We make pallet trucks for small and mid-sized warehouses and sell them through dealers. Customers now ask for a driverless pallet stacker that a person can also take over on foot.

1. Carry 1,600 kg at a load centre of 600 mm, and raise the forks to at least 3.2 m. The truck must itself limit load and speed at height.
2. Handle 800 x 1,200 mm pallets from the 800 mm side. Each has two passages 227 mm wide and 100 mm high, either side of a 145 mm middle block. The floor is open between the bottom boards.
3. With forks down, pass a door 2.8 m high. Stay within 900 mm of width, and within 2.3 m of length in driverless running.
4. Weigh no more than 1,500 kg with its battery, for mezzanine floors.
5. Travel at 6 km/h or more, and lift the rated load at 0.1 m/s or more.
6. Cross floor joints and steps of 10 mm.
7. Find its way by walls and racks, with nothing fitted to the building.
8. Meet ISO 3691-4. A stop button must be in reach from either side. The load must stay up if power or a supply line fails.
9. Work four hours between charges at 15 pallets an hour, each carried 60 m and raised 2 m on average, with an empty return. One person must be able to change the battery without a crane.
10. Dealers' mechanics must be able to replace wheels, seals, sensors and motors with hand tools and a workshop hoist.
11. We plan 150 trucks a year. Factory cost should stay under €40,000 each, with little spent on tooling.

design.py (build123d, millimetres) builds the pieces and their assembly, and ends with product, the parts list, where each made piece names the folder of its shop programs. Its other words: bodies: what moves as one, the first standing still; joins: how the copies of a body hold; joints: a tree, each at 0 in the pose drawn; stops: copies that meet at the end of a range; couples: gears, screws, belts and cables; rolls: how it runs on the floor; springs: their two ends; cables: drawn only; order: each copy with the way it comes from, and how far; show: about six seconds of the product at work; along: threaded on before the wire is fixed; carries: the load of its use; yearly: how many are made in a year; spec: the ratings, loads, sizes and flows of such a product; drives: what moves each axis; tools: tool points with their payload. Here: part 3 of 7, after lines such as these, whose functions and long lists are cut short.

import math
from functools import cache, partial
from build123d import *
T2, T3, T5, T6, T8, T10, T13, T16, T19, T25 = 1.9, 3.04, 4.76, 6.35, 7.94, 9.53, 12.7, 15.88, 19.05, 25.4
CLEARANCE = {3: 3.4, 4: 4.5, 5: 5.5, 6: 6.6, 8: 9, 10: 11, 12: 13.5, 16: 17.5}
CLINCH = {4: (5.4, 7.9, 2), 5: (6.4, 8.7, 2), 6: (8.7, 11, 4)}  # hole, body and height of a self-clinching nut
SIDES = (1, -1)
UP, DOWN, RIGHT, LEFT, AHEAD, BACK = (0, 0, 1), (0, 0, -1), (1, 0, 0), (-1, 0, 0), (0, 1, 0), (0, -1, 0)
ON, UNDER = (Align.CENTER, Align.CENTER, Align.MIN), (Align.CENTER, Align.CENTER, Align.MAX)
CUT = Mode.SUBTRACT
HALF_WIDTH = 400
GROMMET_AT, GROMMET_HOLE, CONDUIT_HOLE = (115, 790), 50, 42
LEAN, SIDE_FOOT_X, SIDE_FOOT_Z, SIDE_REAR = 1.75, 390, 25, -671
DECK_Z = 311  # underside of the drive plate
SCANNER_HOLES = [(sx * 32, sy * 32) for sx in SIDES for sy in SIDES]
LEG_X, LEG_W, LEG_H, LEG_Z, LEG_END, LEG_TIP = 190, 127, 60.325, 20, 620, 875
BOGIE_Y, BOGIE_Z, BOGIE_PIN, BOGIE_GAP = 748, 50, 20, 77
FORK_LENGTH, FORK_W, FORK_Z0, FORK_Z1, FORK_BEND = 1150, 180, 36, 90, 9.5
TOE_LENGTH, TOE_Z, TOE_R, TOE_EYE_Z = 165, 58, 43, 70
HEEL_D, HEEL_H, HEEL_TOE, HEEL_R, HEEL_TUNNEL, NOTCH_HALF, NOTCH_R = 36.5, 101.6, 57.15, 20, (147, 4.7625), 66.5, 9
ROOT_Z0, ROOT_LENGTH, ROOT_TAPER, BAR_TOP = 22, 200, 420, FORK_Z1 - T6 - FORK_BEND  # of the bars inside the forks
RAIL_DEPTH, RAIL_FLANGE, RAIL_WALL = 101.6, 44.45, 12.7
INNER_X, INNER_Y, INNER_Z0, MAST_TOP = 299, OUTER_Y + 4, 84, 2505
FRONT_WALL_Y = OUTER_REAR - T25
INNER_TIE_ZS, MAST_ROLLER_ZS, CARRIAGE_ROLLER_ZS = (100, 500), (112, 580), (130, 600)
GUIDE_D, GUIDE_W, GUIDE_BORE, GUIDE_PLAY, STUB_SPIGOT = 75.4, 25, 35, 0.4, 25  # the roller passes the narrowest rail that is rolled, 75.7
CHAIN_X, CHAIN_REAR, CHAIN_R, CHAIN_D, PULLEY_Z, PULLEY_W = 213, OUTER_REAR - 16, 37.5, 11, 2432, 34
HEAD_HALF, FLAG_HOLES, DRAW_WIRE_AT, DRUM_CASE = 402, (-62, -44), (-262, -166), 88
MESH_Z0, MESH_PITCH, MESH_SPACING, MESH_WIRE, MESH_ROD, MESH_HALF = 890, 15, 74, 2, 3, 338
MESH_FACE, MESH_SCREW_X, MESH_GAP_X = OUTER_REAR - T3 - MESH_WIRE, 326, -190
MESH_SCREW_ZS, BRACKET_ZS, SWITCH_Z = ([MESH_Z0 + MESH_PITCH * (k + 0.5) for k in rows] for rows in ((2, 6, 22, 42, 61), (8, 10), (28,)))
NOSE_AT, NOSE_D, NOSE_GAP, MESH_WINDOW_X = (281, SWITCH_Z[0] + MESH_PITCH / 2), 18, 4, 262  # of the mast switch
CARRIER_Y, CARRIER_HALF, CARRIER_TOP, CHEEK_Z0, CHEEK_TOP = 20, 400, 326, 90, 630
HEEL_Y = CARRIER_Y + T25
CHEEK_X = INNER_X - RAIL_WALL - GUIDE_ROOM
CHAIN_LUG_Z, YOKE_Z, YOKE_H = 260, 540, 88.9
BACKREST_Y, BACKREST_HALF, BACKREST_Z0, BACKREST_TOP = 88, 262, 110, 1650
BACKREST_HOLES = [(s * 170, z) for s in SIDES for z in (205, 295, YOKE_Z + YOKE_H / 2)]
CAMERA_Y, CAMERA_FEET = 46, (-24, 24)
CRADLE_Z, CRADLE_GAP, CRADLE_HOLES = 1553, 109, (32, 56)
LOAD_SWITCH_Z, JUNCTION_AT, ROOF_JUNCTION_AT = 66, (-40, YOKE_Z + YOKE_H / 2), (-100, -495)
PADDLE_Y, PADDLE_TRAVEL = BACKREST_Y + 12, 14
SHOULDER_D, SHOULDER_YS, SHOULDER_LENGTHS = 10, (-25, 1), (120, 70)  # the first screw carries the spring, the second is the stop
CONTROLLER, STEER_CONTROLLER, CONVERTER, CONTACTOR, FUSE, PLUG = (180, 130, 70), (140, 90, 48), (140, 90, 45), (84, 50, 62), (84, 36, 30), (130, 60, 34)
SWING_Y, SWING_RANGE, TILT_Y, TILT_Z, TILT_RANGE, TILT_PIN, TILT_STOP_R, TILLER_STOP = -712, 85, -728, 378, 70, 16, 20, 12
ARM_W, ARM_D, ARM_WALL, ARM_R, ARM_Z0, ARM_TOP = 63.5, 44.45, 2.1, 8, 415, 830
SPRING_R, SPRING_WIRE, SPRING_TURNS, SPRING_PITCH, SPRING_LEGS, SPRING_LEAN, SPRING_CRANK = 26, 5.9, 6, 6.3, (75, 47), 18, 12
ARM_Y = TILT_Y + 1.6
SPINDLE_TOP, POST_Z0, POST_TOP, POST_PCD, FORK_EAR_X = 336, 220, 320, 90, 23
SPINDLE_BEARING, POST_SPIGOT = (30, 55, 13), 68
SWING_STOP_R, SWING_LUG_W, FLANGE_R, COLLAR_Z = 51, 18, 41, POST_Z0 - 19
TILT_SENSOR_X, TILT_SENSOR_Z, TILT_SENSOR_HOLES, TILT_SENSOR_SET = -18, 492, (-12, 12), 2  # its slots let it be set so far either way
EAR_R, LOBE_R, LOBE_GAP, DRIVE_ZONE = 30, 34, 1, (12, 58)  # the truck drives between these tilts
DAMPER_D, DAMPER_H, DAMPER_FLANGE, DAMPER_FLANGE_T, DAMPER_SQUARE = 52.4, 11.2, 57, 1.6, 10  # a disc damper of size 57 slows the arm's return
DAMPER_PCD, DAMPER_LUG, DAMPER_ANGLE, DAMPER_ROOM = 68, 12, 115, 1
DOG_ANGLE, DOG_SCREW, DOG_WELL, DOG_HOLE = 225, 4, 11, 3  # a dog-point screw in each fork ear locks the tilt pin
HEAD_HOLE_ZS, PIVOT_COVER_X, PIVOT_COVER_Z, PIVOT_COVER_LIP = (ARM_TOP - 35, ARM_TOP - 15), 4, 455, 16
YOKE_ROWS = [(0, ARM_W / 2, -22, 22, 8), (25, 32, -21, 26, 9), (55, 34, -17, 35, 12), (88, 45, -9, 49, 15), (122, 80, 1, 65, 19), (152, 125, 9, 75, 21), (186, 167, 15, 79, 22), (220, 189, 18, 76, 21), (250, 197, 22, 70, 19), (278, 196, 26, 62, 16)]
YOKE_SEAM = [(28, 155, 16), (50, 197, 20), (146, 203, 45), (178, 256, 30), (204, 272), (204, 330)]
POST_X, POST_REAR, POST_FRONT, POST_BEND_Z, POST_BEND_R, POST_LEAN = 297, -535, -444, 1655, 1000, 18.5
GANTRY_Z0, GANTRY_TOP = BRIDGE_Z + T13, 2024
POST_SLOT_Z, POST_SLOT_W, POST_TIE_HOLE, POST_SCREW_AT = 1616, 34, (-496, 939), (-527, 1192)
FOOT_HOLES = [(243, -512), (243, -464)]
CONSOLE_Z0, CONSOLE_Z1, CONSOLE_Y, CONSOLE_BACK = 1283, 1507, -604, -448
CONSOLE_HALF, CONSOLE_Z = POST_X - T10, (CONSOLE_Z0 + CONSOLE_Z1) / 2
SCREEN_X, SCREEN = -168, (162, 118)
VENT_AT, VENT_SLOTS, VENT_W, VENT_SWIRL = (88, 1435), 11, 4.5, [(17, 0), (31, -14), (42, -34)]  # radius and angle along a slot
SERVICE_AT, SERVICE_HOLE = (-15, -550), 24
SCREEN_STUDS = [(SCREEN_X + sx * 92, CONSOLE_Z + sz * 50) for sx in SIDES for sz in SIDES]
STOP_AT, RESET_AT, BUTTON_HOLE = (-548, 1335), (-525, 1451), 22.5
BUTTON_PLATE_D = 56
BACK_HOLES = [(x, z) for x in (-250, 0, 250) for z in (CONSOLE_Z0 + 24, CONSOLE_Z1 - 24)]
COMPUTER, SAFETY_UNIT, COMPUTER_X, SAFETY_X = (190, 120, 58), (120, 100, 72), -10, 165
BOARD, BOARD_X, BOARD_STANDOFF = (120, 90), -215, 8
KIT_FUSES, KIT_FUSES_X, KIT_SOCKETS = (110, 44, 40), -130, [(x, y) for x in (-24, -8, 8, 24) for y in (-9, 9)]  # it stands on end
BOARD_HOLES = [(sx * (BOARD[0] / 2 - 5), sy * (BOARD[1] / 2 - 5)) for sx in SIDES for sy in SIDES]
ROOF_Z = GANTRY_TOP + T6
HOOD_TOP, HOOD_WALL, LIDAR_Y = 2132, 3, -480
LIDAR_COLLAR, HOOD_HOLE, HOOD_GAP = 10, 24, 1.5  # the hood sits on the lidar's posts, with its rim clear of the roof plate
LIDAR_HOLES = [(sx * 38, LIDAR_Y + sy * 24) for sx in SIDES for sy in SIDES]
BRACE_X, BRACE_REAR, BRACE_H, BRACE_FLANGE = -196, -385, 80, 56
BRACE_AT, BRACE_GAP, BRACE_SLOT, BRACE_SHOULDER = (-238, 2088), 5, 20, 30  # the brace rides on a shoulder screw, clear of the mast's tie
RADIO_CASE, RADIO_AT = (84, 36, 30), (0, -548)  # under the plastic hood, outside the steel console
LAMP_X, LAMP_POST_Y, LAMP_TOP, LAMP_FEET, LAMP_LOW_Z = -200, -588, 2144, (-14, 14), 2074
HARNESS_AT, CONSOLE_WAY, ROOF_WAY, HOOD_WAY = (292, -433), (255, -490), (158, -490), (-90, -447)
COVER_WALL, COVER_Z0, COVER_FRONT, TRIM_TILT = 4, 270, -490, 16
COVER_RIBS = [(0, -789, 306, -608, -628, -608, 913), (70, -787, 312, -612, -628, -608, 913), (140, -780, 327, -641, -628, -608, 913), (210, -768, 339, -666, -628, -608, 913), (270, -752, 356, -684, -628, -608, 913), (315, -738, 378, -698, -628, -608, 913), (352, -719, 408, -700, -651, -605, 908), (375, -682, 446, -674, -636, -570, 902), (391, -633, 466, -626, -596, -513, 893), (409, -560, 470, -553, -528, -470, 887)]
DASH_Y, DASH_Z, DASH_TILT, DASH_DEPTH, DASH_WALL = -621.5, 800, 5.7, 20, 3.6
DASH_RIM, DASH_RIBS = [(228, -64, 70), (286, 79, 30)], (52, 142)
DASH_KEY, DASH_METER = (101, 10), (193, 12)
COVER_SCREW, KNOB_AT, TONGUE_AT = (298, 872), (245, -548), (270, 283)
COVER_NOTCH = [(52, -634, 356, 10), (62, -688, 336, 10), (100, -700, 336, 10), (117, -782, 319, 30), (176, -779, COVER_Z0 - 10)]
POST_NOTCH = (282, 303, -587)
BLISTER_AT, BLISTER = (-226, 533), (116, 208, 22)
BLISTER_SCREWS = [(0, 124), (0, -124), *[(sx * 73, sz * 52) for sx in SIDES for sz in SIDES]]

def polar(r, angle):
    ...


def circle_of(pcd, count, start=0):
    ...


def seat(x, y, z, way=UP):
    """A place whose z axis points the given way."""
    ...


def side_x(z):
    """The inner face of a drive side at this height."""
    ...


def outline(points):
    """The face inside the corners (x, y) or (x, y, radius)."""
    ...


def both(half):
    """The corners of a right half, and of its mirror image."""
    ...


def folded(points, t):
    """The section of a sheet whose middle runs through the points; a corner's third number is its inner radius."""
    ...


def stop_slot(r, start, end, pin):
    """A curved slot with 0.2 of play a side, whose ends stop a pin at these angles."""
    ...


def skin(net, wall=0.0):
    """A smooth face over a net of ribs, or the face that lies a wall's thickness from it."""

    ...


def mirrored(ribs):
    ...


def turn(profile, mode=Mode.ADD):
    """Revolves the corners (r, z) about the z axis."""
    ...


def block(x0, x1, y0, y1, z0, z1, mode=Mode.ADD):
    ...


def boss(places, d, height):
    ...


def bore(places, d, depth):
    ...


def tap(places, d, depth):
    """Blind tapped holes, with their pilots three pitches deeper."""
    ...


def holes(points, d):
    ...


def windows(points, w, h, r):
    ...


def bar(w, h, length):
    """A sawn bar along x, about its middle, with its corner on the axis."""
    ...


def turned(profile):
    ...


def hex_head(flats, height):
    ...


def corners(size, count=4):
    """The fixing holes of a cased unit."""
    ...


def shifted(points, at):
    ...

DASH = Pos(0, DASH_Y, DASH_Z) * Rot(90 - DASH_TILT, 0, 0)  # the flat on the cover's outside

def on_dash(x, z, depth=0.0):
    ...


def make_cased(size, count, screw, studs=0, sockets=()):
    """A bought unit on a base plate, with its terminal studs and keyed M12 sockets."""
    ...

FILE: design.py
def make_mast_switch():
    with BuildPart() as p:
        with BuildSketch(Plane.XZ):
            RectangleRounded(64, 74, 5)
        extrude(amount=22)
        block(-104, -30, -14, 0, -32, 34)
        boss([seat(NOSE_AT[0] - MESH_SCREW_X, 0, NOSE_AT[1] - SWITCH_Z[0], AHEAD)], NOSE_D, INNER_Y - RAIL_DEPTH / 2 - NOSE_GAP - MESH_FACE)  # its shielded face lies beyond the mesh
        bore([seat(0, -22, 0, BACK)], CLEARANCE[6], 22)
        bore([seat(0, -22, 0, BACK)], 18, 16)
    return p.part


def make_wire_sensor():
    with BuildPart() as p:
        block(-20, 120, -6, 0, -30, 30)
        block(14, 120, -80, 0, -DRUM_CASE / 2, DRUM_CASE / 2)
        boss([(DRAW_WIRE_AT[0] + MESH_SCREW_X, DRAW_WIRE_AT[1] - MESH_FACE, DRUM_CASE / 2)], 14, 16)
        bore([seat(0, -6, s * MESH_PITCH, BACK) for s in SIDES], CLEARANCE[6], 6)
    return p.part


# ---------------------------------------------------------------- Carriage
def make_fork_carrier():
    notch_top = FORK_Z1 - T6
    with BuildPart() as p:
        with BuildSketch(Plane.XZ):
            root = [(LEG_X + s * (FORK_W / 2 + run), z, 6) for s, run, z in ((-1, 16, FORK_Z0), (-1, 2, ROOT_Z0), (1, 2, ROOT_Z0), (1, 16, FORK_Z0))]  # behind the forks' bars
            add(outline(both([*root, (CARRIER_HALF, FORK_Z0, 8), (CARRIER_HALF, CARRIER_TOP, 50)])))
            with Locations(*[(s * LEG_X, notch_top) for s in SIDES]):
                Rectangle(LEG_W + 8, FORK_Z1, align=(Align.CENTER, Align.MAX), mode=CUT)
            holes([(s * LEG_X + t * NOTCH_HALF, notch_top - NOTCH_R) for s in SIDES for t in SIDES], 2 * NOTCH_R)  # they ease the notches' corners, and pass the toe sensors' cables
            holes([h for h in BACKREST_HOLES if h[1] < CARRIER_TOP], CLEARANCE[12])
            holes([(x, LOAD_SWITCH_Z) for x, _ in corners(FUSE, 2)], 6)
            windows([(0, 235)], 160, 90, 30)
        extrude(amount=T25)
    return p.part


def make_carriage_cheek():
    """Between carrier and tie it reaches their front face."""
    with BuildPart() as p:
        with BuildSketch(Plane.YZ):
            add(outline([(-66, CHEEK_Z0, 15), (CARRIER_Y, CHEEK_Z0), (CARRIER_Y, CARRIER_TOP), (HEEL_Y, CARRIER_TOP), (HEEL_Y, YOKE_Z), (CARRIER_Y, YOKE_Z), (CARRIER_Y, CHEEK_TOP), (-66, CHEEK_TOP, 15)]))
            holes([(INNER_Y, z) for z in CARRIAGE_ROLLER_ZS], STUB_SPIGOT)
            holes([(CARRIER_Y, z) for z in (CARRIER_TOP, YOKE_Z)], 6)  # the welds fill these reliefs
        extrude(amount=T19 / 2, both=True)
    return p.part


def make_carriage_tie():
    with BuildPart() as p:
        add(bar(T25, YOKE_H, 2 * CHEEK_X))
        bore([seat(x, 0, z - YOKE_Z, BACK) for x, z in BACKREST_HOLES if z > CARRIER_TOP], CLEARANCE[12], T25)
        bore([seat(x, 0, z - YOKE_Z, BACK) for x, z in shifted(corners(FUSE, 2), JUNCTION_AT)], 6, T25)
    return p.part


CHAIN_LUG_W = 2 * 11 + 16


def make_chain_lug():
    with BuildPart() as p:
        add(bar(76.2, 50.8, CHAIN_LUG_W))
        bore([(CHAIN_X - CHEEK_X + T19 + CHAIN_LUG_W / 2, CHAIN_REAR + 2 * CHAIN_R - CARRIER_Y + 76.2, 50.8)], CLEARANCE[12], 50.8)
    return p.part


TOE_Y = FORK_LENGTH - TOE_LENGTH
TOE_ANGLE = math.degrees(math.atan2(FORK_W / 2, TOE_LENGTH - TOE_R) - math.asin(TOE_R / math.hypot(FORK_W / 2, TOE_LENGTH - TOE_R)))
TOE_APEX = FORK_W / 2 / math.tan(math.radians(TOE_ANGLE))


def make_fork():
    x, z = (FORK_W - T6) / 2, FORK_Z1 - T6 / 2
    flat = FORK_W / 2 - T6 - FORK_BEND
    with BuildPart() as p:
        with BuildSketch(Plane.XZ):
            add(folded([(-x, FORK_Z0), (-x, z, FORK_BEND), (x, z, FORK_BEND), (x, FORK_Z0)], T6))
        extrude(amount=-TOE_Y)
        block(-FORK_W, FORK_W, 0, HEEL_TOE, BAR_TOP - 2, FORK_Z1, CUT)  # for the heel and its root gap
        with BuildSketch(Plane.XY.offset(FORK_Z1)):
            start = TOE_Y + TOE_APEX * (1 - (flat - 2) / (FORK_W / 2))
            add(outline([(flat - 2, TOE_Y), (flat - 2, start), (0, TOE_Y + TOE_APEX, TOE_R), (2 - flat, start), (2 - flat, TOE_Y)]))
        extrude(amount=-T6)
        with BuildSketch(Plane.XY.offset(FORK_Z1)):
            with Locations((0, BOGIE_Y - HEEL_Y)):
                RectangleRounded(84, 230, 12)
            with Locations((42, 240)):
                Circle(14)
        extrude(amount=-T6, mode=CUT)
        bore([seat(s * FORK_W / 2, 225, 56, (s, 0, 0)) for s in SIDES], 10, T6)  # plug welds
    return p.part


def make_fork_bar():
    """Drawn from the carrier's face; it is deepest where the fork's moment is greatest."""
    with BuildPart() as p:
        with BuildSketch(Plane.YZ):
            add(outline([(0, ROOT_Z0), (ROOT_LENGTH, ROOT_Z0), (ROOT_LENGTH + ROOT_TAPER, FORK_Z0), (TOE_Y - 20, FORK_Z0), (TOE_Y - 20, BAR_TOP), (0, BAR_TOP)]))
        extrude(amount=T16 / 2, both=True)
    return p.part


def make_fork_heel():
    """Drawn from the fork's top at the carrier. It stands on both bars and bridges the leg; its radius runs out into the fork's top, so that the corner is in plain metal.
    Its feet are welded through, and its toe is butt-welded and ground flush."""
    foot = BAR_TOP - FORK_Z1
    with BuildPart() as p:
        with BuildSketch(Plane.YZ):
            add(outline([(0, foot), (HEEL_TOE, foot), (HEEL_TOE, 0), (HEEL_D, 0, HEEL_R), (HEEL_D, foot + HEEL_H), (0, foot + HEEL_H)]))
        extrude(amount=FORK_W / 2, both=True)
        with BuildSketch(Plane.XZ):
            with Locations((0, -T6)):
                RectangleRounded(HEEL_TUNNEL[0], HEEL_H, HEEL_TUNNEL[1], align=(Align.CENTER, Align.MAX))
        extrude(amount=-HEEL_TOE, mode=CUT)
    return p.part


def make_fork_toe():
    """A band round the fork's tip; its underside rises to the nose."""
    dx, dy = polar(T5 / 2, TOE_ANGLE)
    apex = TOE_APEX - T5 / 2 / math.sin(math.radians(TOE_ANGLE))
    ends = [(s * (FORK_W / 2 - dx - 4 * math.sin(math.radians(TOE_ANGLE))), 4 * math.cos(math.radians(TOE_ANGLE)) - dy) for s in SIDES]
    with BuildPart() as p:
        with BuildSketch(Plane.XY.offset(FORK_Z0)):
            add(folded([ends[1], (0, apex, TOE_R - T5), ends[0]], T5))
        extrude(amount=FORK_Z1 - T6 - FORK_Z0)
        block(-FORK_W, FORK_W, TOE_LENGTH - 45, TOE_LENGTH + 5, FORK_Z0, TOE_Z, CUT)
        for s, end in zip(SIDES, ends):
            along = Vector(-s * math.sin(math.radians(TOE_ANGLE)), math.cos(math.radians(TOE_ANGLE)))
            with BuildSketch(Plane(end, x_dir=along, z_dir=along.cross(Vector(UP)))):
                add(outline([(10, FORK_Z0), (135, FORK_Z0), (135, TOE_Z), (105, TOE_Z)]))
            extrude(amount=T5, both=True, mode=CUT)
        bore([seat(0, TOE_LENGTH + 1, TOE_EYE_Z, AHEAD)], 12, 12)
    return p.part


def make_toe_sensor():
    return turned([(0, -52), (4, -52), (4, -42), (6, -42), (6, 0), (0, 0)])


def make_sensor_nut():
    with BuildPart() as p:
        with BuildSketch():
            RegularPolygon(8.5, 6, major_radius=False, rotation=30)
            Circle(6, mode=CUT)
        extrude(amount=-4)
    return p.part


def make_backrest():
    x, y = BACKREST_HALF - T5 / 2, -T5 / 2
    with BuildPart() as p:
        with BuildSketch(Plane.XY.offset(BACKREST_Z0)):
            add(folded([(-x, -40), (-x, y, 7), (x, y, 7), (x, -40)], T5))
        extrude(amount=BACKREST_TOP - BACKREST_Z0)
        with BuildSketch(Plane.XZ):
            for x, z, w, h, r in ((75, 1298, 102, 202, 24), (69, 984, 84, 166, 22), (69, 745, 84, 166, 22), (69, 430, 84, 166, 22), (178, 1640, 78, 104, 18)):
                with Locations((x, z), (-x, z)):
                    RectangleRounded(w, h, r)
            with Locations((143, 1117), (-143, 1117)):
                Circle(34)
            with Locations((102, 1127), (-102, 1127)):  # for cable ties
                Circle(3.5)
            with Locations((0, 1495)):
                RectangleRounded(262, 104, 20)
            with Locations((0, BACKREST_TOP)):
                RectangleRounded(204, 80, 14)
        extrude(amount=T5, mode=CUT)
        for s in SIDES:  # room for the heels
            block(s * (BACKREST_HALF - 16), s * BACKREST_HALF, -40, 0, BACKREST_Z0, BAR_TOP + HEEL_H + 12, CUT)
    return p.part


def make_backrest_spacer():
    """Welded behind the backrest and bolted from the mast's side, so that the load meets no head."""
    length = BACKREST_Y - T5 - HEEL_Y
    with BuildPart() as p:
        Cylinder(12.7, length, align=ON)
        bore([(0, 0, length)], 12, length)
    return p.part


def make_load_switch():
    with BuildPart() as p:
        add(make_cased(FUSE, 2, 6))
        bore([(0, 0, FUSE[2])], 12.1, 10)
        bore([(0, 0, 10 + PADDLE_TRAVEL)], 18, 4 + PADDLE_TRAVEL)
    return p.part


def make_load_paddle():
    """The switch's sprung plunger: a pallet's middle block presses it back until the pallet meets the backrest."""
    collar, face = 10 + PADDLE_TRAVEL, PADDLE_Y - HEEL_Y
    return turned([(0, collar - 4), (8.9, collar - 4), (8.9, collar), (6, collar), (6, face - 4), (22, face - 4), (22, face, 2), (0, face)])


def make_camera_shelf():
    with BuildPart() as p:
        with BuildSketch():
            add(outline(both([(BACKREST_HALF, 0, 6), (BACKREST_HALF, -42, 6), (60, -42, 20), (40, -58, 10)])))
            holes([(x, CAMERA_Y - BACKREST_Y) for x in CAMERA_FEET], CLEARANCE[5])
        extrude(amount=T5)
    return p.part


def make_camera():
    with BuildPart() as p:
        with BuildSketch(Plane.XY.offset(13)):
            RectangleRounded(76, 80, 5)
        extrude(amount=78)
        boss([(x, 0, 0) for x in CAMERA_FEET], 16, 13)
        bore([seat(x, 0, 0, DOWN) for x in CAMERA_FEET], 5, 12)
        bore([seat(0, 40, 55, AHEAD)], 34, 3)
    return p.part


def make_scanner_cradle():
    x = (CRADLE_GAP + T3) / 2
    with BuildPart() as p:
        with BuildSketch():
            add(folded([(-x, -68), (-x, -T3 / 2, 4), (x, -T3 / 2, 4), (x, -68)], T3))
        extrude(amount=30)
        bore([seat(s * (x + T3), -y, 11, (s, 0, 0)) for s in SIDES for y in CRADLE_HOLES], CLEARANCE[5], 2 * T3)
    return p.part

def make_curtain_scanner():
    """Drawn from the foot of its cradle."""
    with BuildPart() as p:
        with BuildSketch(Plane.YZ):
            add(outline([(-128, -42, 6), (-98, 36, 8), (-10, 22, 6), (-10, -14), (6, -22, 6), (-22, -84, 6), (-70, -72, 6), (-80, -52)]))
        extrude(amount=CRADLE_GAP / 2, both=True)
        bore([seat(s * CRADLE_GAP / 2, -y, 11, (s, 0, 0)) for s in SIDES for y in CRADLE_HOLES], 5, 12)
        for k in range(5):
            with Locations(Pos(0, -122 + 4.6 * k, -26 + 12 * k) * Rot(-21, 0, 0)):
                Box(CRADLE_GAP - 12, 4, 3, mode=CUT)
    return p.part


def make_curtain_window():
    with BuildPart() as p:
        with Locations(Pos(0, -46, -78.1) * Rot(-14, 0, 0)):
            Cone(36, 44, 18, align=UNDER)
    return p.part


# ---------------------------------------------------------------- Tiller
POST_SEAT, POST_SEAT_H, SPINDLE_R = SPINDLE_BEARING[1] / 2 - 0.01, SPINDLE_BEARING[2], SPINDLE_BEARING[0] / 2 - 0.01
TILLER_POST = [(28, POST_Z0), (37, POST_Z0), (38, POST_Z0 + 1), (38, DECK_Z - 10), (52, DECK_Z - 10), (52, DECK_Z), (POST_SPIGOT / 2 - 0.1, DECK_Z), (POST_SPIGOT / 2 - 0.1, POST_TOP - 1), (POST_SPIGOT / 2 - 1.1, POST_TOP), (28, POST_TOP),
               (POST_SEAT, POST_TOP - 0.5), (POST_SEAT, POST_TOP - POST_SEAT_H), (25, POST_TOP - POST_SEAT_H), (25, POST_Z0 + POST_SEAT_H), (POST_SEAT, POST_Z0 + POST_SEAT_H), (POST_SEAT, POST_Z0 + 0.5)]
SPINDLE = [(6, COLLAR_Z - 3), (14.2, COLLAR_Z - 3), (SPINDLE_R, COLLAR_Z - 2), (SPINDLE_R, POST_TOP), (18.5, POST_TOP), (18.5, POST_TOP + 1.5), (30, POST_TOP + 1.5), (30, SPINDLE_TOP - 8), (FLANGE_R, SPINDLE_TOP - 8), (FLANGE_R, SPINDLE_TOP - 1), (FLANGE_R - 1, SPINDLE_TOP), (7, SPINDLE_TOP), (6, SPINDLE_TOP - 1)]
COLLAR = [(15.5, 0), (22, 0), (22, 11), (17.97, 11), (17.97, POST_Z0 - COLLAR_Z), (15.5, POST_Z0 - COLLAR_Z), (SPINDLE_R + 0.03, POST_Z0 - COLLAR_Z - 0.5), (SPINDLE_R + 0.03, 0.5)]
TILT_GRIP = ARM_W / 2 + T10
SQUARE_FLATS, SQUARE_ROOT, SQUARE_END = DAMPER_SQUARE - 0.06, TILT_GRIP - 0.7, TILT_GRIP + 11
DOG_SEATS = [seat(7.98, 0, s * (FORK_EAR_X + T8 / 2), RIGHT) for s in SIDES]
TILT_PIN_PROFILE = [(0, -TILT_GRIP - 4), (11, -TILT_GRIP - 4), (11, -TILT_GRIP - 0.3), (7.98, -TILT_GRIP - 0.3), (7.98, SQUARE_ROOT - 0.8), (7.2, SQUARE_ROOT), (6.7, SQUARE_ROOT), (6.7, SQUARE_END - 2), (4.7, SQUARE_END), (0, SQUARE_END)]
SPRING_X, SPRING_TIP = (SPRING_TURNS + SPRING_LEAN / 360) * SPRING_PITCH / 2, ARM_Y - TILT_Y + ARM_D / 2 - ARM_WALL - SPRING_WIRE / 2
SPRING_START = polar(SPRING_R, SPRING_LEAN)
SPRING_KNEE = SPRING_START[1] + (SPRING_START[0] - SPRING_TIP) / math.tan(math.radians(SPRING_LEAN))
SPRING_SLEEVE = [(8.6, -22.5), (20, -22.5), (20.5, -22), (20.5, 22), (20, 22.5), (8.6, 22.5), (8.1, 22), (8.1, -22)]
SWING_SENSOR_HOLES = [polar(33, 90 + s * 24) for s in SIDES]


def make_tiller_post():
    with BuildPart() as p:
        turn(TILLER_POST)
        bore([(x, y, DECK_Z) for x, y in circle_of(POST_PCD, 4, 45)], CLEARANCE[6], 10)
        tap([seat(x, y, POST_Z0, DOWN) for x, y in SWING_SENSOR_HOLES], 4, 10)
    return p.part


def make_spindle():
    with BuildPart() as p:
        turn(SPINDLE)
        bore([(-SPRING_X, TILT_Y - SWING_Y + SPRING_R, SPINDLE_TOP)], SPRING_WIRE + 0.1, 6)
    return p.part


def make_swing_lug():
    """On the rim of the spindle's flange; it meets the two pins in the drive plate."""
    with BuildPart() as p:
        with BuildSketch():
            add(outline(both([(SWING_LUG_W / 2, 30), (SWING_LUG_W / 2, SWING_STOP_R + 6, 3)])))
            holes([(0, 0)], 2 * FLANGE_R)
        extrude(amount=T8)
    return p.part


def make_stop_collar():
    with BuildPart() as p:
        turn(COLLAR)
        bore([seat(0, -22, 5.5, BACK)], 6, 10)
    return p.part


def make_swing_sensor():
    with BuildPart() as p:
        with BuildSketch():
            add(outline(both([(20, 23.5, 2), (20, 42, 4)])))
            holes(SWING_SENSOR_HOLES, CLEARANCE[4])
        extrude(amount=-12)
    return p.part


def make_fork_ear():
    """Drawn about the tilt pin; the ends of its slot stop the arm, and the lobe on its rim is the tilt sensor's target."""
    base = SPINDLE_TOP - TILT_Z
    start, end = (90 + tilt for tilt in DRIVE_ZONE)
    with BuildPart() as p:
        with BuildSketch(Plane.YZ):
            Circle(LOBE_R)
            add(outline([(0, 0), polar(2 * LOBE_R, start), polar(2 * LOBE_R, end)]), mode=Mode.INTERSECT)
            Circle(EAR_R)
            add(outline([(4, base), (38, base), (38, base + 8, 6), (26, -14), (4, -14)]))
            holes([(0, 0)], TILT_PIN)
            add(stop_slot(TILT_STOP_R, 90, 90 + TILT_RANGE, TILLER_STOP), mode=CUT)
        extrude(amount=T8 / 2, both=True)
        rim = seat(0, *polar(EAR_R, DOG_ANGLE), (0, *polar(1, DOG_ANGLE)))
        bore([rim], CLEARANCE[DOG_SCREW], DOG_WELL)
        bore([rim], DOG_SCREW, EAR_R)
    return p.part


def make_arm_ear():
    y = ARM_Y - TILT_Y
    with BuildPart() as p:
        with BuildSketch(Plane.YZ):
            Circle(30)
            add(outline([(y - 16, 0), (y + 16, 0), (y + 16, 58, 4), (y - 16, 58, 4)]))
            SlotCenterToCenter(DAMPER_PCD, DAMPER_LUG, rotation=DAMPER_ANGLE)
            holes(circle_of(DAMPER_PCD, 2, DAMPER_ANGLE), 5)
            holes([(0, 0)], TILT_PIN + 2)
            holes([(0, TILT_STOP_R)], TILLER_STOP)
        extrude(amount=T10 / 2, both=True)
    return p.part


def make_tiller_arm():
    with BuildPart() as p:
        with BuildSketch():
            RectangleRounded(ARM_W, ARM_D, ARM_R)
            RectangleRounded(ARM_W - 2 * ARM_WALL, ARM_D - 2 * ARM_WALL, ARM_R - ARM_WALL, mode=CUT)
        extrude(amount=ARM_TOP - ARM_Z0)
        bore([seat(0, ARM_D / 2, z - ARM_Z0, AHEAD) for z in HEAD_HOLE_ZS], CLEARANCE[6], ARM_WALL)
        with BuildSketch(Plane.XZ.offset(-ARM_D / 2)):
            with Locations(*[(TILT_SENSOR_X, TILT_SENSOR_Z + z - ARM_Z0) for z in TILT_SENSOR_HOLES]):
                SlotCenterToCenter(2 * TILT_SENSOR_SET, CLEARANCE[4], rotation=90)
        extrude(amount=ARM_WALL, mode=CUT)
        bore([seat(PIVOT_COVER_X, ARM_D / 2, PIVOT_COVER_Z - ARM_Z0, AHEAD)], CLINCH[4][0], ARM_WALL)
    return p.part


def make_tilt_sensor():
    """Drawn about the tilt pin, in the arm's mouth. Its head looks square at the fork ear's lobe, and by hand the truck drives only while it sees that:
    upright, pressed flat, out of range or with a broken lead, it sets the brake."""
    y, mouth, z = ARM_Y - TILT_Y, ARM_Z0 - TILT_Z, TILT_SENSOR_Z - TILT_Z
    front = y + ARM_D / 2 - ARM_WALL
    with BuildPart() as p:
        with BuildSketch(Plane.XY.offset(mouth)):
            with Locations((-21.3, y)):
                RectangleRounded(16, ARM_D - 2 * ARM_WALL - 0.6, 6)
        extrude(amount=25)
        boss([(-25, 0, LOBE_R + LOBE_GAP)], 8, mouth - LOBE_R - LOBE_GAP)
        block(TILT_SENSOR_X - 5, TILT_SENSOR_X + 5, front - 12, front, mouth + 20, z + 20)
        bore([seat(TILT_SENSOR_X, front, z + dz, AHEAD) for dz in TILT_SENSOR_HOLES], 4, 10)
    return p.part


def make_tilt_pin():
    """Stands still in the fork, and its square end holds the damper's rotor."""
    with BuildPart() as p:
        turn(TILT_PIN_PROFILE)
        with BuildSketch(Plane.XY.offset(SQUARE_ROOT)):
            Circle(TILT_PIN / 2)
            Rectangle(SQUARE_FLATS, SQUARE_FLATS, mode=CUT)
        extrude(amount=SQUARE_END - SQUARE_ROOT, mode=CUT)
        bore(DOG_SEATS, DOG_HOLE, DOG_HOLE)
    return p.part


def make_dog_screw():
    """ISO 4028 M4 x 12, with its cone seated in the mouth of the pin's hole."""
    with BuildPart() as p:
        turn([(0, -2.25), (1.25, -2.25), (1.25, -0.25), (2, 0.5), (2, 9.75), (0, 9.75)])
        with BuildSketch(Plane.XY.offset(9.75)):
            RegularPolygon(1, 6, major_radius=False)
        extrude(amount=-2.5, mode=CUT)
    return p.part


def make_damper_case():
    with BuildPart() as p:
        with BuildSketch():
            Circle(DAMPER_FLANGE / 2)
            SlotCenterToCenter(DAMPER_PCD, DAMPER_LUG - 1)
            holes(circle_of(DAMPER_PCD, 2), CLEARANCE[5])
        extrude(amount=DAMPER_FLANGE_T)
        boss([(0, 0, 0)], DAMPER_D, DAMPER_H)
        turn([(0, 0), (10.05, 0), (10.05, 4.45), (22.5, 4.45), (22.5, 6.55), (10.05, 6.55), (10.05, DAMPER_H), (0, DAMPER_H)], mode=CUT)
    return p.part


def make_damper_rotor():
    with BuildPart() as p:
        turn([(0, 0.5), (10, 0.5), (10, 4.5), (22, 4.5), (22, 6.5), (10, 6.5), (10, DAMPER_H), (0, DAMPER_H)])
        with BuildSketch():
            Rectangle(DAMPER_SQUARE, DAMPER_SQUARE)
        extrude(amount=DAMPER_H, mode=CUT)
    return p.part


def make_spring_sleeve():
    return turned(SPRING_SLEEVE)


def make_tiller_spring():
    with BuildPart() as p:
        with BuildSketch(Plane.XY):
            with Locations((0, SPRING_R)):
                SlotCenterToCenter(2 * SPRING_X + 0.2, SPRING_WIRE + 0.1)
        revolve(axis=Axis.X)
        with BuildLine(Plane.YZ.offset(SPRING_X)) as leg:
            FilletPolyline(SPRING_START, (SPRING_TIP, SPRING_KNEE), (SPRING_TIP, SPRING_LEGS[0]), radius=SPRING_CRANK)
        with BuildSketch(Plane(leg.line @ 0, z_dir=leg.line % 0)):
            Circle(SPRING_WIRE / 2)
        sweep(path=leg.line)
        boss([seat(-SPRING_X, SPRING_R, 0, DOWN)], SPRING_WIRE, SPRING_LEGS[1])
    return p.part


def make_pivot_cover():
    """Drawn about the tilt pin; it slides down the arm."""
    y = ARM_Y - TILT_Y
    with BuildPart() as p:
        revolve(outline(both([(80, 0), (77, 22, 40), (62, 41, 10), (53, 41), (52, 40), (51, 41)])), Axis.X)  # with the seams of its end caps
        loft([Pos(0, y * f, z) * outline(both([(w, -d, r), (w, d, r)])) for z, w, d, r, f in ((0, 58, 39, 10, 0), (40, 49, 31, 12, 0.6), (64, 45, 27, 12, 1), (92, 35, 25.5, 11, 1))], ruled=True)
        loft([Pos(0, y * f, z) * outline(both([(w, -d, 2), (w, d, 2)])) for z, w, d, f in ((-45, 48, 35.5, 0), (14, 48, 35.5, 0), (40, 42, 23.5, 1), (60, 42, 22.7, 1))], ruled=True, mode=CUT)
        with BuildSketch():
            with Locations((0, y)):
                RectangleRounded(ARM_W + 0.6, ARM_D + 0.5, ARM_R)
        extrude(amount=100, mode=CUT)
        block(-48, 48, -45, 45, -45, -PIVOT_COVER_LIP, CUT)  # the mouth's lips end 2 thick
        block(-32, 32, -45, 0, -45, -12, CUT)
        for at, d, height in (((0, 0), DAMPER_D, DAMPER_H), (polar(DAMPER_PCD / 2, DAMPER_ANGLE), DAMPER_LUG, DAMPER_FLANGE_T + 2.75)):  # ways for the damper and its upper screw
            with BuildSketch(Plane.YZ.offset(ARM_W / 2)):
                with Locations((at[0], at[1] - 20)):
                    SlotCenterToCenter(40, d + 2 * DAMPER_ROOM, rotation=90)
            extrude(amount=T10 + height + DAMPER_ROOM, mode=CUT)
        bore([seat(PIVOT_COVER_X, y + 30, PIVOT_COVER_Z - TILT_Z, AHEAD)], 4.6, 10)
        bore([seat(PIVOT_COVER_X, y + 30, PIVOT_COVER_Z - TILT_Z, AHEAD)], 10, 30 - 25.2)
    return p.part


GRIP_Y, GRIP_D, GRIP_PATH, WING_AT = 43, 33, [(34, 300), (182, 284), (174, 225)], (51, 55, 302)


def make_tiller_yoke():
    """Drawn from the arm's end."""
    with BuildPart() as p:
        loft([Pos(0, 0, z) * outline(both([(w, y0, r), (w, y1, r)])) for z, w, y0, y1, r in YOKE_ROWS])
        extrude(Plane.XZ.offset(40) * outline(both(YOKE_SEAM)), amount=160, dir=AHEAD, mode=CUT)
        block(-36.2, 36.2, 5, 105, 187, 300, CUT)
        with BuildSketch():
            RectangleRounded(ARM_W - 2 * ARM_WALL - 0.2, ARM_D - 2 * ARM_WALL - 0.1, ARM_R - ARM_WALL)
        extrude(amount=-48)
        bore([seat(0, ARM_D / 2, z - ARM_TOP, AHEAD) for z in HEAD_HOLE_ZS], 6, 16)
    return p.part


def make_tiller_grip():
    with BuildPart() as p:
        for s in SIDES:
            with BuildLine(Plane.XZ.offset(-GRIP_Y)) as path:
                FilletPolyline(*[(s * x, z) for x, z in GRIP_PATH], radius=24)
            with BuildSketch(Plane(path.line @ 0, z_dir=path.line % 0)):
                Circle(GRIP_D / 2)
            sweep(path=path.line)
        with BuildSketch(Plane.XZ.offset(-17)):
            add(outline(both([(190, 140), (190, 262), (166, 262), (140, 214, 30), (34, 212, 24), (34, 250)])))
        extrude(amount=-52)
        extrude(Plane.XZ.offset(40) * outline(both([(x - 0.2, z + 0.3, *r) for x, z, *r in YOKE_SEAM])), amount=160, dir=AHEAD, mode=Mode.INTERSECT)
        with BuildSketch(Plane.XY.offset(188)):
            with Locations((0, 55)):
                RectangleRounded(72, 92, 16)
        extrude(amount=129)
        boss([seat(0, 9, 285, BACK)], 9, 1.5)  # the screw of its middle cover
        bore([seat(0, 7.5, 285, BACK)], 3, 2)
    return p.part


def make_belly_switch():
    with BuildPart() as p:
        with BuildSketch(Plane.YZ):
            add(outline([(6, 317), (100, 317), (96, 347, 20), (62, 375, 35), (4, 369, 26)]))
        extrude(amount=36, both=True)
        fillet([e for e in p.edges() if abs(e.center().X) > 35 and e.center().Z > 318], 11)
    return p.part


def make_throttle_wing():
    """Drawn about the root of its grip, symmetric so that it serves both sides."""
    with BuildPart() as p:
        with BuildSketch(Plane.YZ):
            add(outline([(-40, -38, 28), (24, -38, 28), (26, 50, 14), (-14, 48, 20), (-38, 14, 30)]))
        extrude(amount=15, both=True)
        fillet([e for e in p.edges() if abs(e.center().X) > 14.9], 4.5)
        bore([seat(20, GRIP_Y - WING_AT[1], -4, RIGHT)], GRIP_D + 5, 40)
    return p.part


# ---------------------------------------------------------------- Gantry
POST_MID = POST_X - T10 / 2
POST_KNEE_Z = POST_BEND_Z + POST_BEND_R * math.tan(math.radians(POST_LEAN / 2))


def post_x(z):
    """The middle of the upright's thickness where it leans in."""
    return POST_MID - (z - POST_KNEE_Z) * math.tan(math.radians(POST_LEAN))


def upright(s):
    buttons = [STOP_AT, RESET_AT] if s > 0 else [STOP_AT]
    top, slot_y, slot_top = GANTRY_TOP - T10 / 2, (POST_REAR + POST_FRONT) / 2, 1982
    flare = [(-580, GANTRY_Z0 - 5), (-580, 912, 15), (-518, 968, 60), (-506, 1035, 120), (-536, 1160, 400), (-540, 1258, 30), (CONSOLE_Y, CONSOLE_Z0 - 2, 14), (CONSOLE_Y, CONSOLE_Z1 + 2, 14), (POST_REAR, 1532, 36)]
    with BuildPart() as p:
        with BuildSketch(Plane.XZ.offset(400)):
            add(folded([(s * 215, GANTRY_Z0 + T10 / 2), (s * POST_MID, GANTRY_Z0 + T10 / 2, 12), (s * POST_MID, POST_KNEE_Z, POST_BEND_R - T10 / 2), (s * post_x(top), top, 12), (s * 185, top)], T10))
        extrude(amount=250)
        with BuildSketch(Plane.YZ):
            add(outline(flare + [(POST_REAR, GANTRY_TOP + 5), (POST_FRONT, GANTRY_TOP + 5), (POST_FRONT, GANTRY_Z0 - 5)]))
            holes(buttons, BUTTON_PLATE_D)
            if s < 0:
                holes([POST_TIE_HOLE], 10)
                holes([POST_SCREW_AT], 6)
            holes([(slot_y, POST_SLOT_Z + POST_SLOT_W / 2)], POST_SLOT_W)
        extrude(amount=400, both=True, mode=Mode.INTERSECT)
        lean = seat(s * post_x(slot_top), slot_y, slot_top, (s * math.cos(math.radians(POST_LEAN)), 0, math.sin(math.radians(POST_LEAN)))) * Pos(0, 0, 10)
        block(s * post_x(slot_top + 40), s * 310, slot_y - POST_SLOT_W / 2, slot_y + POST_SLOT_W / 2, POST_SLOT_Z + POST_SLOT_W / 2, slot_top, CUT)
        bore([lean], POST_SLOT_W, 20)
        bore([(s * x, y, GANTRY_Z0 + T10) for x, y in FOOT_HOLES], CLEARANCE[12], T10)
    return p.part


def make_right_upright():
    return upright(1)


def make_left_upright():
    return upright(-1)


def make_button_plate():
    """Welded flush into an upright, under its button: a 22 mm operator clamps 6 at most."""
    with BuildPart() as p:
        with BuildSketch():
            Circle(BUTTON_PLATE_D / 2 - 0.05)
            holes([(0, 0)], BUTTON_HOLE)
        extrude(amount=-T3)
    return p.part


def make_console():
    """Drawn about the middle of its face."""
    h, back, face = (CONSOLE_Z1 - CONSOLE_Z0 - T3) / 2, CONSOLE_BACK - CONSOLE_Y - T3 / 2, T3 / 2
    with BuildPart() as p:
        with BuildSketch(Plane.YZ):
            add(folded([(back, h - 32), (back, h, 4), (face, h, 8), (face, -h, 8), (back, -h, 4), (back, 32 - h)], T3))
        extrude(amount=CONSOLE_HALF, both=True)
        with BuildSketch(Plane.XZ):
            with Locations((SCREEN_X, 0)):
                RectangleRounded(SCREEN[0] + 1, SCREEN[1] + 1, 3)
            with Locations((VENT_AT[0], VENT_AT[1] - CONSOLE_Z)), PolarLocations(0, VENT_SLOTS):
                SlotArc(Edge.make_three_point_arc(*[polar(*spot) for spot in VENT_SWIRL]), VENT_W)
        extrude(amount=-T3, mode=CUT)
        bore([seat(x, 0, z - CONSOLE_Z, BACK) for x, z in SCREEN_STUDS], 4, T3)
        bore([seat(x, back + T3, z - CONSOLE_Z, AHEAD) for x, z in BACK_HOLES], CLINCH[5][0], 2 * T3)
        bore([(CONSOLE_WAY[0], CONSOLE_WAY[1] - CONSOLE_Y, h + T3)], CONDUIT_HOLE, 2 * h + 2 * T3)
        bore([(-CONSOLE_WAY[0], CONSOLE_WAY[1] - CONSOLE_Y, T3 - h)], CONDUIT_HOLE, 2 * T3)
        bore([(SERVICE_AT[0], SERVICE_AT[1] - CONSOLE_Y, T3 - h)], SERVICE_HOLE, 2 * T3)
    return p.part


UNIT_STUDS = [*shifted(corners(COMPUTER), (COMPUTER_X, 0)), *shifted(corners(SAFETY_UNIT, 2), (SAFETY_X, 0)), *((KIT_FUSES_X, x) for x, _ in corners(KIT_FUSES, 2))]


def make_console_back():
    with BuildPart() as p:
        with BuildSketch(Plane.XZ):
            RectangleRounded(2 * CONSOLE_HALF - 4, CONSOLE_Z1 - CONSOLE_Z0 - 14, 5)
            holes([(x, z - CONSOLE_Z) for x, z in BACK_HOLES], CLEARANCE[5])
            holes(UNIT_STUDS, 4)
            holes(shifted(BOARD_HOLES, (BOARD_X, 0)), 4.2)
            windows([(COMPUTER_X + 14 * k, s * 66) for k in range(-6, 7) for s in SIDES], 9, 5, 2)
        extrude(amount=-T3)
    return p.part


def make_relay_board():
    with BuildPart() as p:
        with BuildSketch():
            Rectangle(*BOARD)
            holes(BOARD_HOLES, 3.2)
        extrude(amount=1.6)
    return p.part


def make_screen():
    """Its glass lies on z = 0 and its case behind."""
    with BuildPart() as p:
        with BuildSketch():
            RectangleRounded(*SCREEN, 3)
        extrude(amount=-30)
        with BuildSketch(Plane.XY.offset(-T3)):
            RectangleRounded(SCREEN[0] + 36, SCREEN[1] + 12, 5)
            holes([(x - SCREEN_X, z - CONSOLE_Z) for x, z in SCREEN_STUDS], CLEARANCE[4])
        extrude(amount=-6)
    return p.part


def make_stop_button():
    """For a 22 mm hole; it stands on its collar."""
    return turned([(0, -22), (11, -22), (11, 0), (15, 0), (15, 14), (20, 20), (20, 38, 7), (0, 40)])


def make_reset_button():
    return turned([(0, -22), (11, -22), (11, 0), (30, 0), (30, 8), (26, 22, 12), (0, 27)])


def make_body_button():
    return turned([(0, -22), (11, -22), (11, 0), (14, 0), (14, 10), (22, 22), (22, 32, 4), (0, 34)])


def make_contact_block():
    with BuildPart() as p:
        turn([(0, -36), (15, -36), (15, 0), (11, 0), (11, -22), (0, -22)])
    return p.part


def make_roof_plate():
    with BuildPart() as p:
        with BuildSketch():
            tongue = [(-236, -556, 6), (-228, -596, 8), (-172, -596, 8), (-164, -560, 6)]
            add(outline([(100, -592, 30), (128, -562, 30), (250, -560, 40), (250, -392, 40), (-165, -392, 10), (-180, -330, 8), (-222, -330, 8), (-250, -410, 30), (-250, -540, 12), *tongue, (-128, -562, 30), (-100, -592, 30)]))
            holes(LIDAR_HOLES, CLEARANCE[6])
            holes([ROOF_WAY], CONDUIT_HOLE)
            holes(shifted(corners(FUSE, 2), ROOF_JUNCTION_AT), 6)
            holes(shifted(corners(RADIO_CASE, 2), RADIO_AT), 6)
            holes([(LAMP_X + x, LAMP_POST_Y + LAMP_FOOT_Y) for x in LAMP_FEET], 6)
        extrude(amount=T6)
    return p.part


def make_gantry_brace():
    """Steadies the gantry sideways; its slot leaves the laden mast free to bow forward."""
    y = FRONT_WALL_Y - BRACE_GAP - T6 / 2
    with BuildPart() as p:
        with BuildSketch():
            add(folded([(BRACE_X, BRACE_REAR), (BRACE_X, y, 9), (BRACE_X - BRACE_FLANGE, y)], T6))
        extrude(amount=BRACE_H)
        with BuildSketch(Plane.XZ.offset(-y)):
            with Locations((BRACE_AT[0], BRACE_AT[1] - ROOF_Z)):
                SlotOverall(BRACE_SLOT, CLEARANCE[SHOULDER_D], rotation=90)
        extrude(amount=T6, both=True, mode=CUT)
    return p.part


POST_H = HOOD_TOP - ROOF_Z
LIDAR_POST = [(0, 0), (7.2, 0), (7.9, 0.7), (7.9, POST_H), *((r, POST_H + z) for r, z in ((LIDAR_COLLAR / 2, 0), (LIDAR_COLLAR / 2, HOOD_WALL), (2.2, HOOD_WALL), (2.2, 5), (3, 5), (3, 13.2), (2.2, 14), (0, 14)))]


def make_lidar_post():  # the lidar stands on its collar, which passes through the hood
    with BuildPart() as p:
        turn(LIDAR_POST)
        bore([seat(8, 0, 40, RIGHT)], 4, 16)  # for a tommy bar
        tap([seat(0, 0, 0, DOWN)], 6, 14)
    return p.part


def make_lidar():
    with BuildPart() as p:
        with BuildSketch():
            add(outline(both([(57, -57, 22), (57, 60, 8)])))
        extrude(amount=100)
        turn([(0, 100), (52, 100), (52, 120, 4), (0, 120)])
        block(-14, 14, 43, 55, 100, 172)
        corner_screws = [(sx * 43, sy * 43, 100) for sx in SIDES for sy in SIDES]
        boss(corner_screws, 10, 6)
        bore([(x, y, z + 6) for x, y, z in corner_screws], 5, 3)
        turn([(0, 170), (46, 170), (44, 175), (0, 177)])
        bore([seat(x, y - LIDAR_Y, 0, DOWN) for x, y in LIDAR_HOLES], 6, 13)
    return p.part


def make_lidar_window():
    return turned([(0, 120), (41, 120), (39, 170), (0, 170)])


def make_lamp_bracket():
    """A strap on the roof's tongue; the lamps sit on its top and its back."""
    h = LAMP_TOP - ROOF_Z
    with BuildPart() as p:
        with BuildSketch(Plane.YZ):
            add(folded([(LAMP_FOOT_Y + 9, T3 / 2), (0, T3 / 2, 4), (0, h - 20, 4), (-33, h - 26)], T3))
        extrude(amount=24, both=True)
        bore([(x, LAMP_FOOT_Y, T3) for x in LAMP_FEET], CLEARANCE[6], T3)
        bore([seat(0, T3, LAMP_LOW_Z - ROOF_Z, AHEAD), LAMP_SEAT * Pos(0, 0, 1)], CLEARANCE[8], 2 * T3)
    return p.part


LAMP_FOOT_Y, LAMP_TILT, LENS_AT = 17, math.degrees(math.atan2(6, 33)), (-29, 58)
LAMP_SEAT = Pos(0, 0, LAMP_TOP - ROOF_Z - 20) * Rot(LAMP_TILT, 0, 0) * Pos(0, -20, T3 / 2)


def make_spot_lamp():
    """It stands on its foot and shines toward -y."""
    y, z = LENS_AT
    face = Plane((0, y, z), x_dir=RIGHT, z_dir=BACK)
    with BuildPart() as p:
        with BuildSketch(face):
            Ellipse(67, 42)
        with BuildSketch(face.offset(-58)):
            Ellipse(61, 37)
        loft()
        with BuildSketch(face):
            Ellipse(60, 36)
        extrude(amount=-4, mode=CUT)
        for k in range(-2, 3):
            w = 56 * math.sqrt(1 - (k / 2.9) ** 2)
            block(-w, w, y + 56, y + 76 - 2 * k * k, z - 2 + 12 * k, z + 2 + 12 * k)
        block(-20, 20, -12, 14, 0, 26)
        with Locations(*[seat(s * 20, 1, 11, (s, 0, 0)) for s in SIDES]):  # the bolt that sets its tilt
            add(hex_head(13, 5.3))
        bore([seat(0, 0, 0, DOWN)], 8, 14)
    return p.part


def make_spot_lens():
    with BuildPart() as p:
        with BuildSketch(Plane((0, LENS_AT[0] + 4, LENS_AT[1]), x_dir=RIGHT, z_dir=BACK)):
            Ellipse(59.8, 35.8)
        extrude(amount=3)
        with Locations(*[seat(s * 26, LENS_AT[0] + 1, LENS_AT[1], BACK) for s in SIDES]):
            Cone(20, 12, 4, align=ON)
    return p.part


def make_line_lamp():
    """It hangs by its stirrup on the stud at y = 0, and dips toward -y."""
    with BuildPart() as p:
        with Locations(Pos(0, -26, -10) * Rot(13, 0, 0)):
            Box(72, 96, 66, align=(Align.CENTER, Align.MAX, Align.CENTER))
            with Locations(*[(0, -94, 11 * k + 5.5) for k in range(-3, 3)]):
                Box(72, 16, 4, align=(Align.CENTER, Align.MAX, Align.CENTER))
            with Locations((0, -48, -35)):
                Cylinder(24, 6)
            with Locations((0, 3, 0)):
                Box(78, 62, 30, align=(Align.CENTER, Align.MAX, Align.CENTER))
            with Locations((0, -74, 0)):
                Box(78, 32, 58)
            with Locations(*[seat(s * 39, -78, z, (s, 0, 0)) for s in SIDES for z in (-19, 19)]):
                add(hex_head(10, 4))
        block(-20, 20, -34, 0, -20, 14)
        bore([seat(0, 0, 0, AHEAD)], 8, 14)
    return p.part


def make_floor_scanner():
    with BuildPart() as p:
        with BuildSketch():
            add(outline(both([(45, -52, 30), (45, 52, 5)])))
        extrude(amount=108)
        turn([(0, 108), (36, 108), (45, 138), (47, 138), (47, 152, 4), (0, 152)])
        bore([seat(x, y, 0, DOWN) for x, y in SCANNER_HOLES], 5, 12)
    return p.part


# ---------------------------------------------------------------- Formed covers
@cache
def cover_skin(wall=0):
    """The rear cover's inside, or the face so far outside it."""
    ribs = []
    for x, band, crease, low, mid, top, high in COVER_RIBS:
        deep = low - band
        rib = [(band, 250), (band, 274), (band, crease - 20), (band + 1, crease - 3), (band + 1 + 0.13 * deep, crease + 14 - 0.08 * deep), (band + 0.7 * deep, crease + 30 - 0.06 * deep), (low, crease + 55), (0.8 * low + 0.2 * mid, max(crease + 100, 540)), (mid, 695), (0.85 * mid + 0.15 * top, 725), (0.5 * (mid + top), 795), (0.1 * mid + 0.9 * top, high - 38), (top - 0.5, high - 23), (top + 3, high - 11), (top + 28, high - 6), (-465, high + 3)]
        ribs.append([(x + (side_x(z) - side_x(COVER_Z0)) * min(max((x - 280) / 75, 0), 1), y, z) for y, z in rib])
    return skin(mirrored(ribs), wall)


def on_cover(x, y, z, way):
    """The place where a line from this point meets the cover's outside, facing out."""
    point, normal = min(cover_skin(COVER_WALL).find_intersection_points(Axis((x, y, z), way)), key=lambda hit: (hit[0] - Vector(x, y, z)).length)
    return seat(*point, normal if normal.dot(Vector(way)) < 0 else -normal)


@cache
def blister_seats():
    return [on_cover(x, -900, z, AHEAD) for x, z in shifted(BLISTER_SCREWS, BLISTER_AT)]


@cache
def knob_seat():
    return on_cover(*KNOB_AT, 1000, DOWN)


@cache
def tongue_seats():
    """On the cover's inside, low down, facing in."""
    places = [on_cover(s * TONGUE_AT[0], -900, TONGUE_AT[1], AHEAD) for s in SIDES]
    return [Location(Plane(p.position, x_dir=p.z_axis.direction.cross(Vector(UP)), z_dir=-p.z_axis.direction)) * Pos(0, 0, COVER_WALL + 0.15) for p in places]


def make_cover_tongue():
    """Drops behind the guard and holds the cover's lower edge."""
    with BuildPart() as p:
        with BuildSketch():
            add(outline(both([(6, -31, 2), (10, -20), (10, 14, 2)])))
        extrude(amount=T2)
    return p.part


def dash_outline(inset):
    face = outline(both(DASH_RIM))
    return Face(face.outer_wire().offset_2d(-inset)) if inset else face


TRIM = Rot(-TRIM_TILT, 0, 0) * Plane.XZ.offset(680).location  # rim and openings are cut square to this plane


def trimmed(x, y, z, *radius):
    return x, (TRIM.inverse() * Pos(x, y, z)).position.Y, *radius


def cover_edge():
    notch = [trimmed(*corner) for corner in COVER_NOTCH]
    x0, x1, y = POST_NOTCH
    slot = [trimmed(x1, y, 960), trimmed(x1, y, 906, 10), trimmed(x0, y, 906, 10), trimmed(x0, y, 960)]
    return outline(both([*notch, trimmed(side_x(240) - 1, SIDE_REAR - 110, 240), trimmed(side_x(950) - 1, y, 960), *slot]))


def cover_openings():
    rim = [trimmed(s * x, *tuple((DASH * Pos(x, y, -COVER_WALL / 2)).position)[1:], r) for x, y, r in DASH_RIM for s in SIDES]
    dash = Face(outline([rim[0], rim[2], rim[3], rim[1]]).outer_wire().offset_2d(-8))
    return [dash, blister_outline(0)]


def blister_outline(inset):
    (x, z), (w, h, r) = BLISTER_AT, BLISTER
    return outline([trimmed(x + sx * (w / 2 - inset), y, z + sz * (h / 2 - inset), r - inset) for sx, sz, y in ((1, -1, -665), (1, 1, -640), (-1, 1, -640), (-1, -1, -665))])


def make_rear_cover():
    with BuildPart() as p:
        with BuildSketch(TRIM):
            add(cover_edge())
            add(cover_openings(), mode=CUT)
        extrude(amount=200)
        block(-HALF_WIDTH, HALF_WIDTH, -900, COVER_FRONT, COVER_Z0, 1000, Mode.INTERSECT)
        extrude(cover_skin(COVER_WALL), amount=500, dir=AHEAD, mode=Mode.INTERSECT, clean=False)
        extrude(cover_skin(), amount=500, dir=AHEAD, mode=CUT, clean=False)
        with BuildPart(mode=Mode.PRIVATE) as drills:
            for places, d in ((blister_seats(), 4), ([on_dash(s * COVER_SCREW[0], COVER_SCREW[1]) for s in SIDES], CLEARANCE[6]), ([knob_seat()], BUTTON_HOLE)):
                with Locations(*places):
                    Cylinder(d / 2, 16)
        add(drills.part, mode=CUT, clean=False)
    return p.part


def dash_pocket(grown):
    """The dashboard's hollow, or the body a wall larger; it sinks from the rim's face."""
    floor = outline([(-340, 40), (-340, 0), *(q for x in DASH_RIBS for q in ((x - 14, 0, 4), (x, 12, 7), (x + 14, 0, 4))), (340, 0), (340, 40)])
    floor = Face(floor.outer_wire().offset_2d(grown)) if grown else floor
    with BuildPart() as p:
        extrude(Pos(0, 0, DASH_WALL) * dash_outline(13 - grown), amount=DASH_DEPTH + 10, dir=DOWN, taper=14)
        extrude(Pos(0, 8, DASH_WALL - DASH_DEPTH) * Rot(0, 0, -9) * Plane.XZ.location * floor, amount=200, both=True, mode=Mode.INTERSECT)
        along = Vector(*polar(1, 81))
        fillet([e for e in p.edges() if max((e @ 0).Z, (e @ 1).Z) < DASH_WALL - 1 and abs((e % 0.5).dot(along)) < 0.9999], 4 + grown)
    return p.part


def make_dashboard():
    with BuildPart() as p:
        extrude(dash_outline(0), amount=DASH_WALL, dir=UP)
        add(dash_pocket(DASH_WALL))
        add(dash_pocket(0), mode=CUT)
        bore([(*DASH_KEY, 0)], BUTTON_HOLE, 30)
        bore([(*DASH_METER, 0)], 52.5, 30)
    return p.part

def make_key_switch():
    with BuildPart() as p:
        turn([(0, -24), (11, -24), (11, 0), (17, 0), (15, 10), (0, 10)])
        block(-1.5, 1.5, -11, 11, 10, 30)
    return p.part


def make_battery_meter():
    with BuildPart() as p:
        turn([(0, -24), (26, -24), (26, 0), (31, 0), (29, 7), (0, 7)])
        block(-19, 19, -17, 17, 4, 7, CUT)
    return p.part
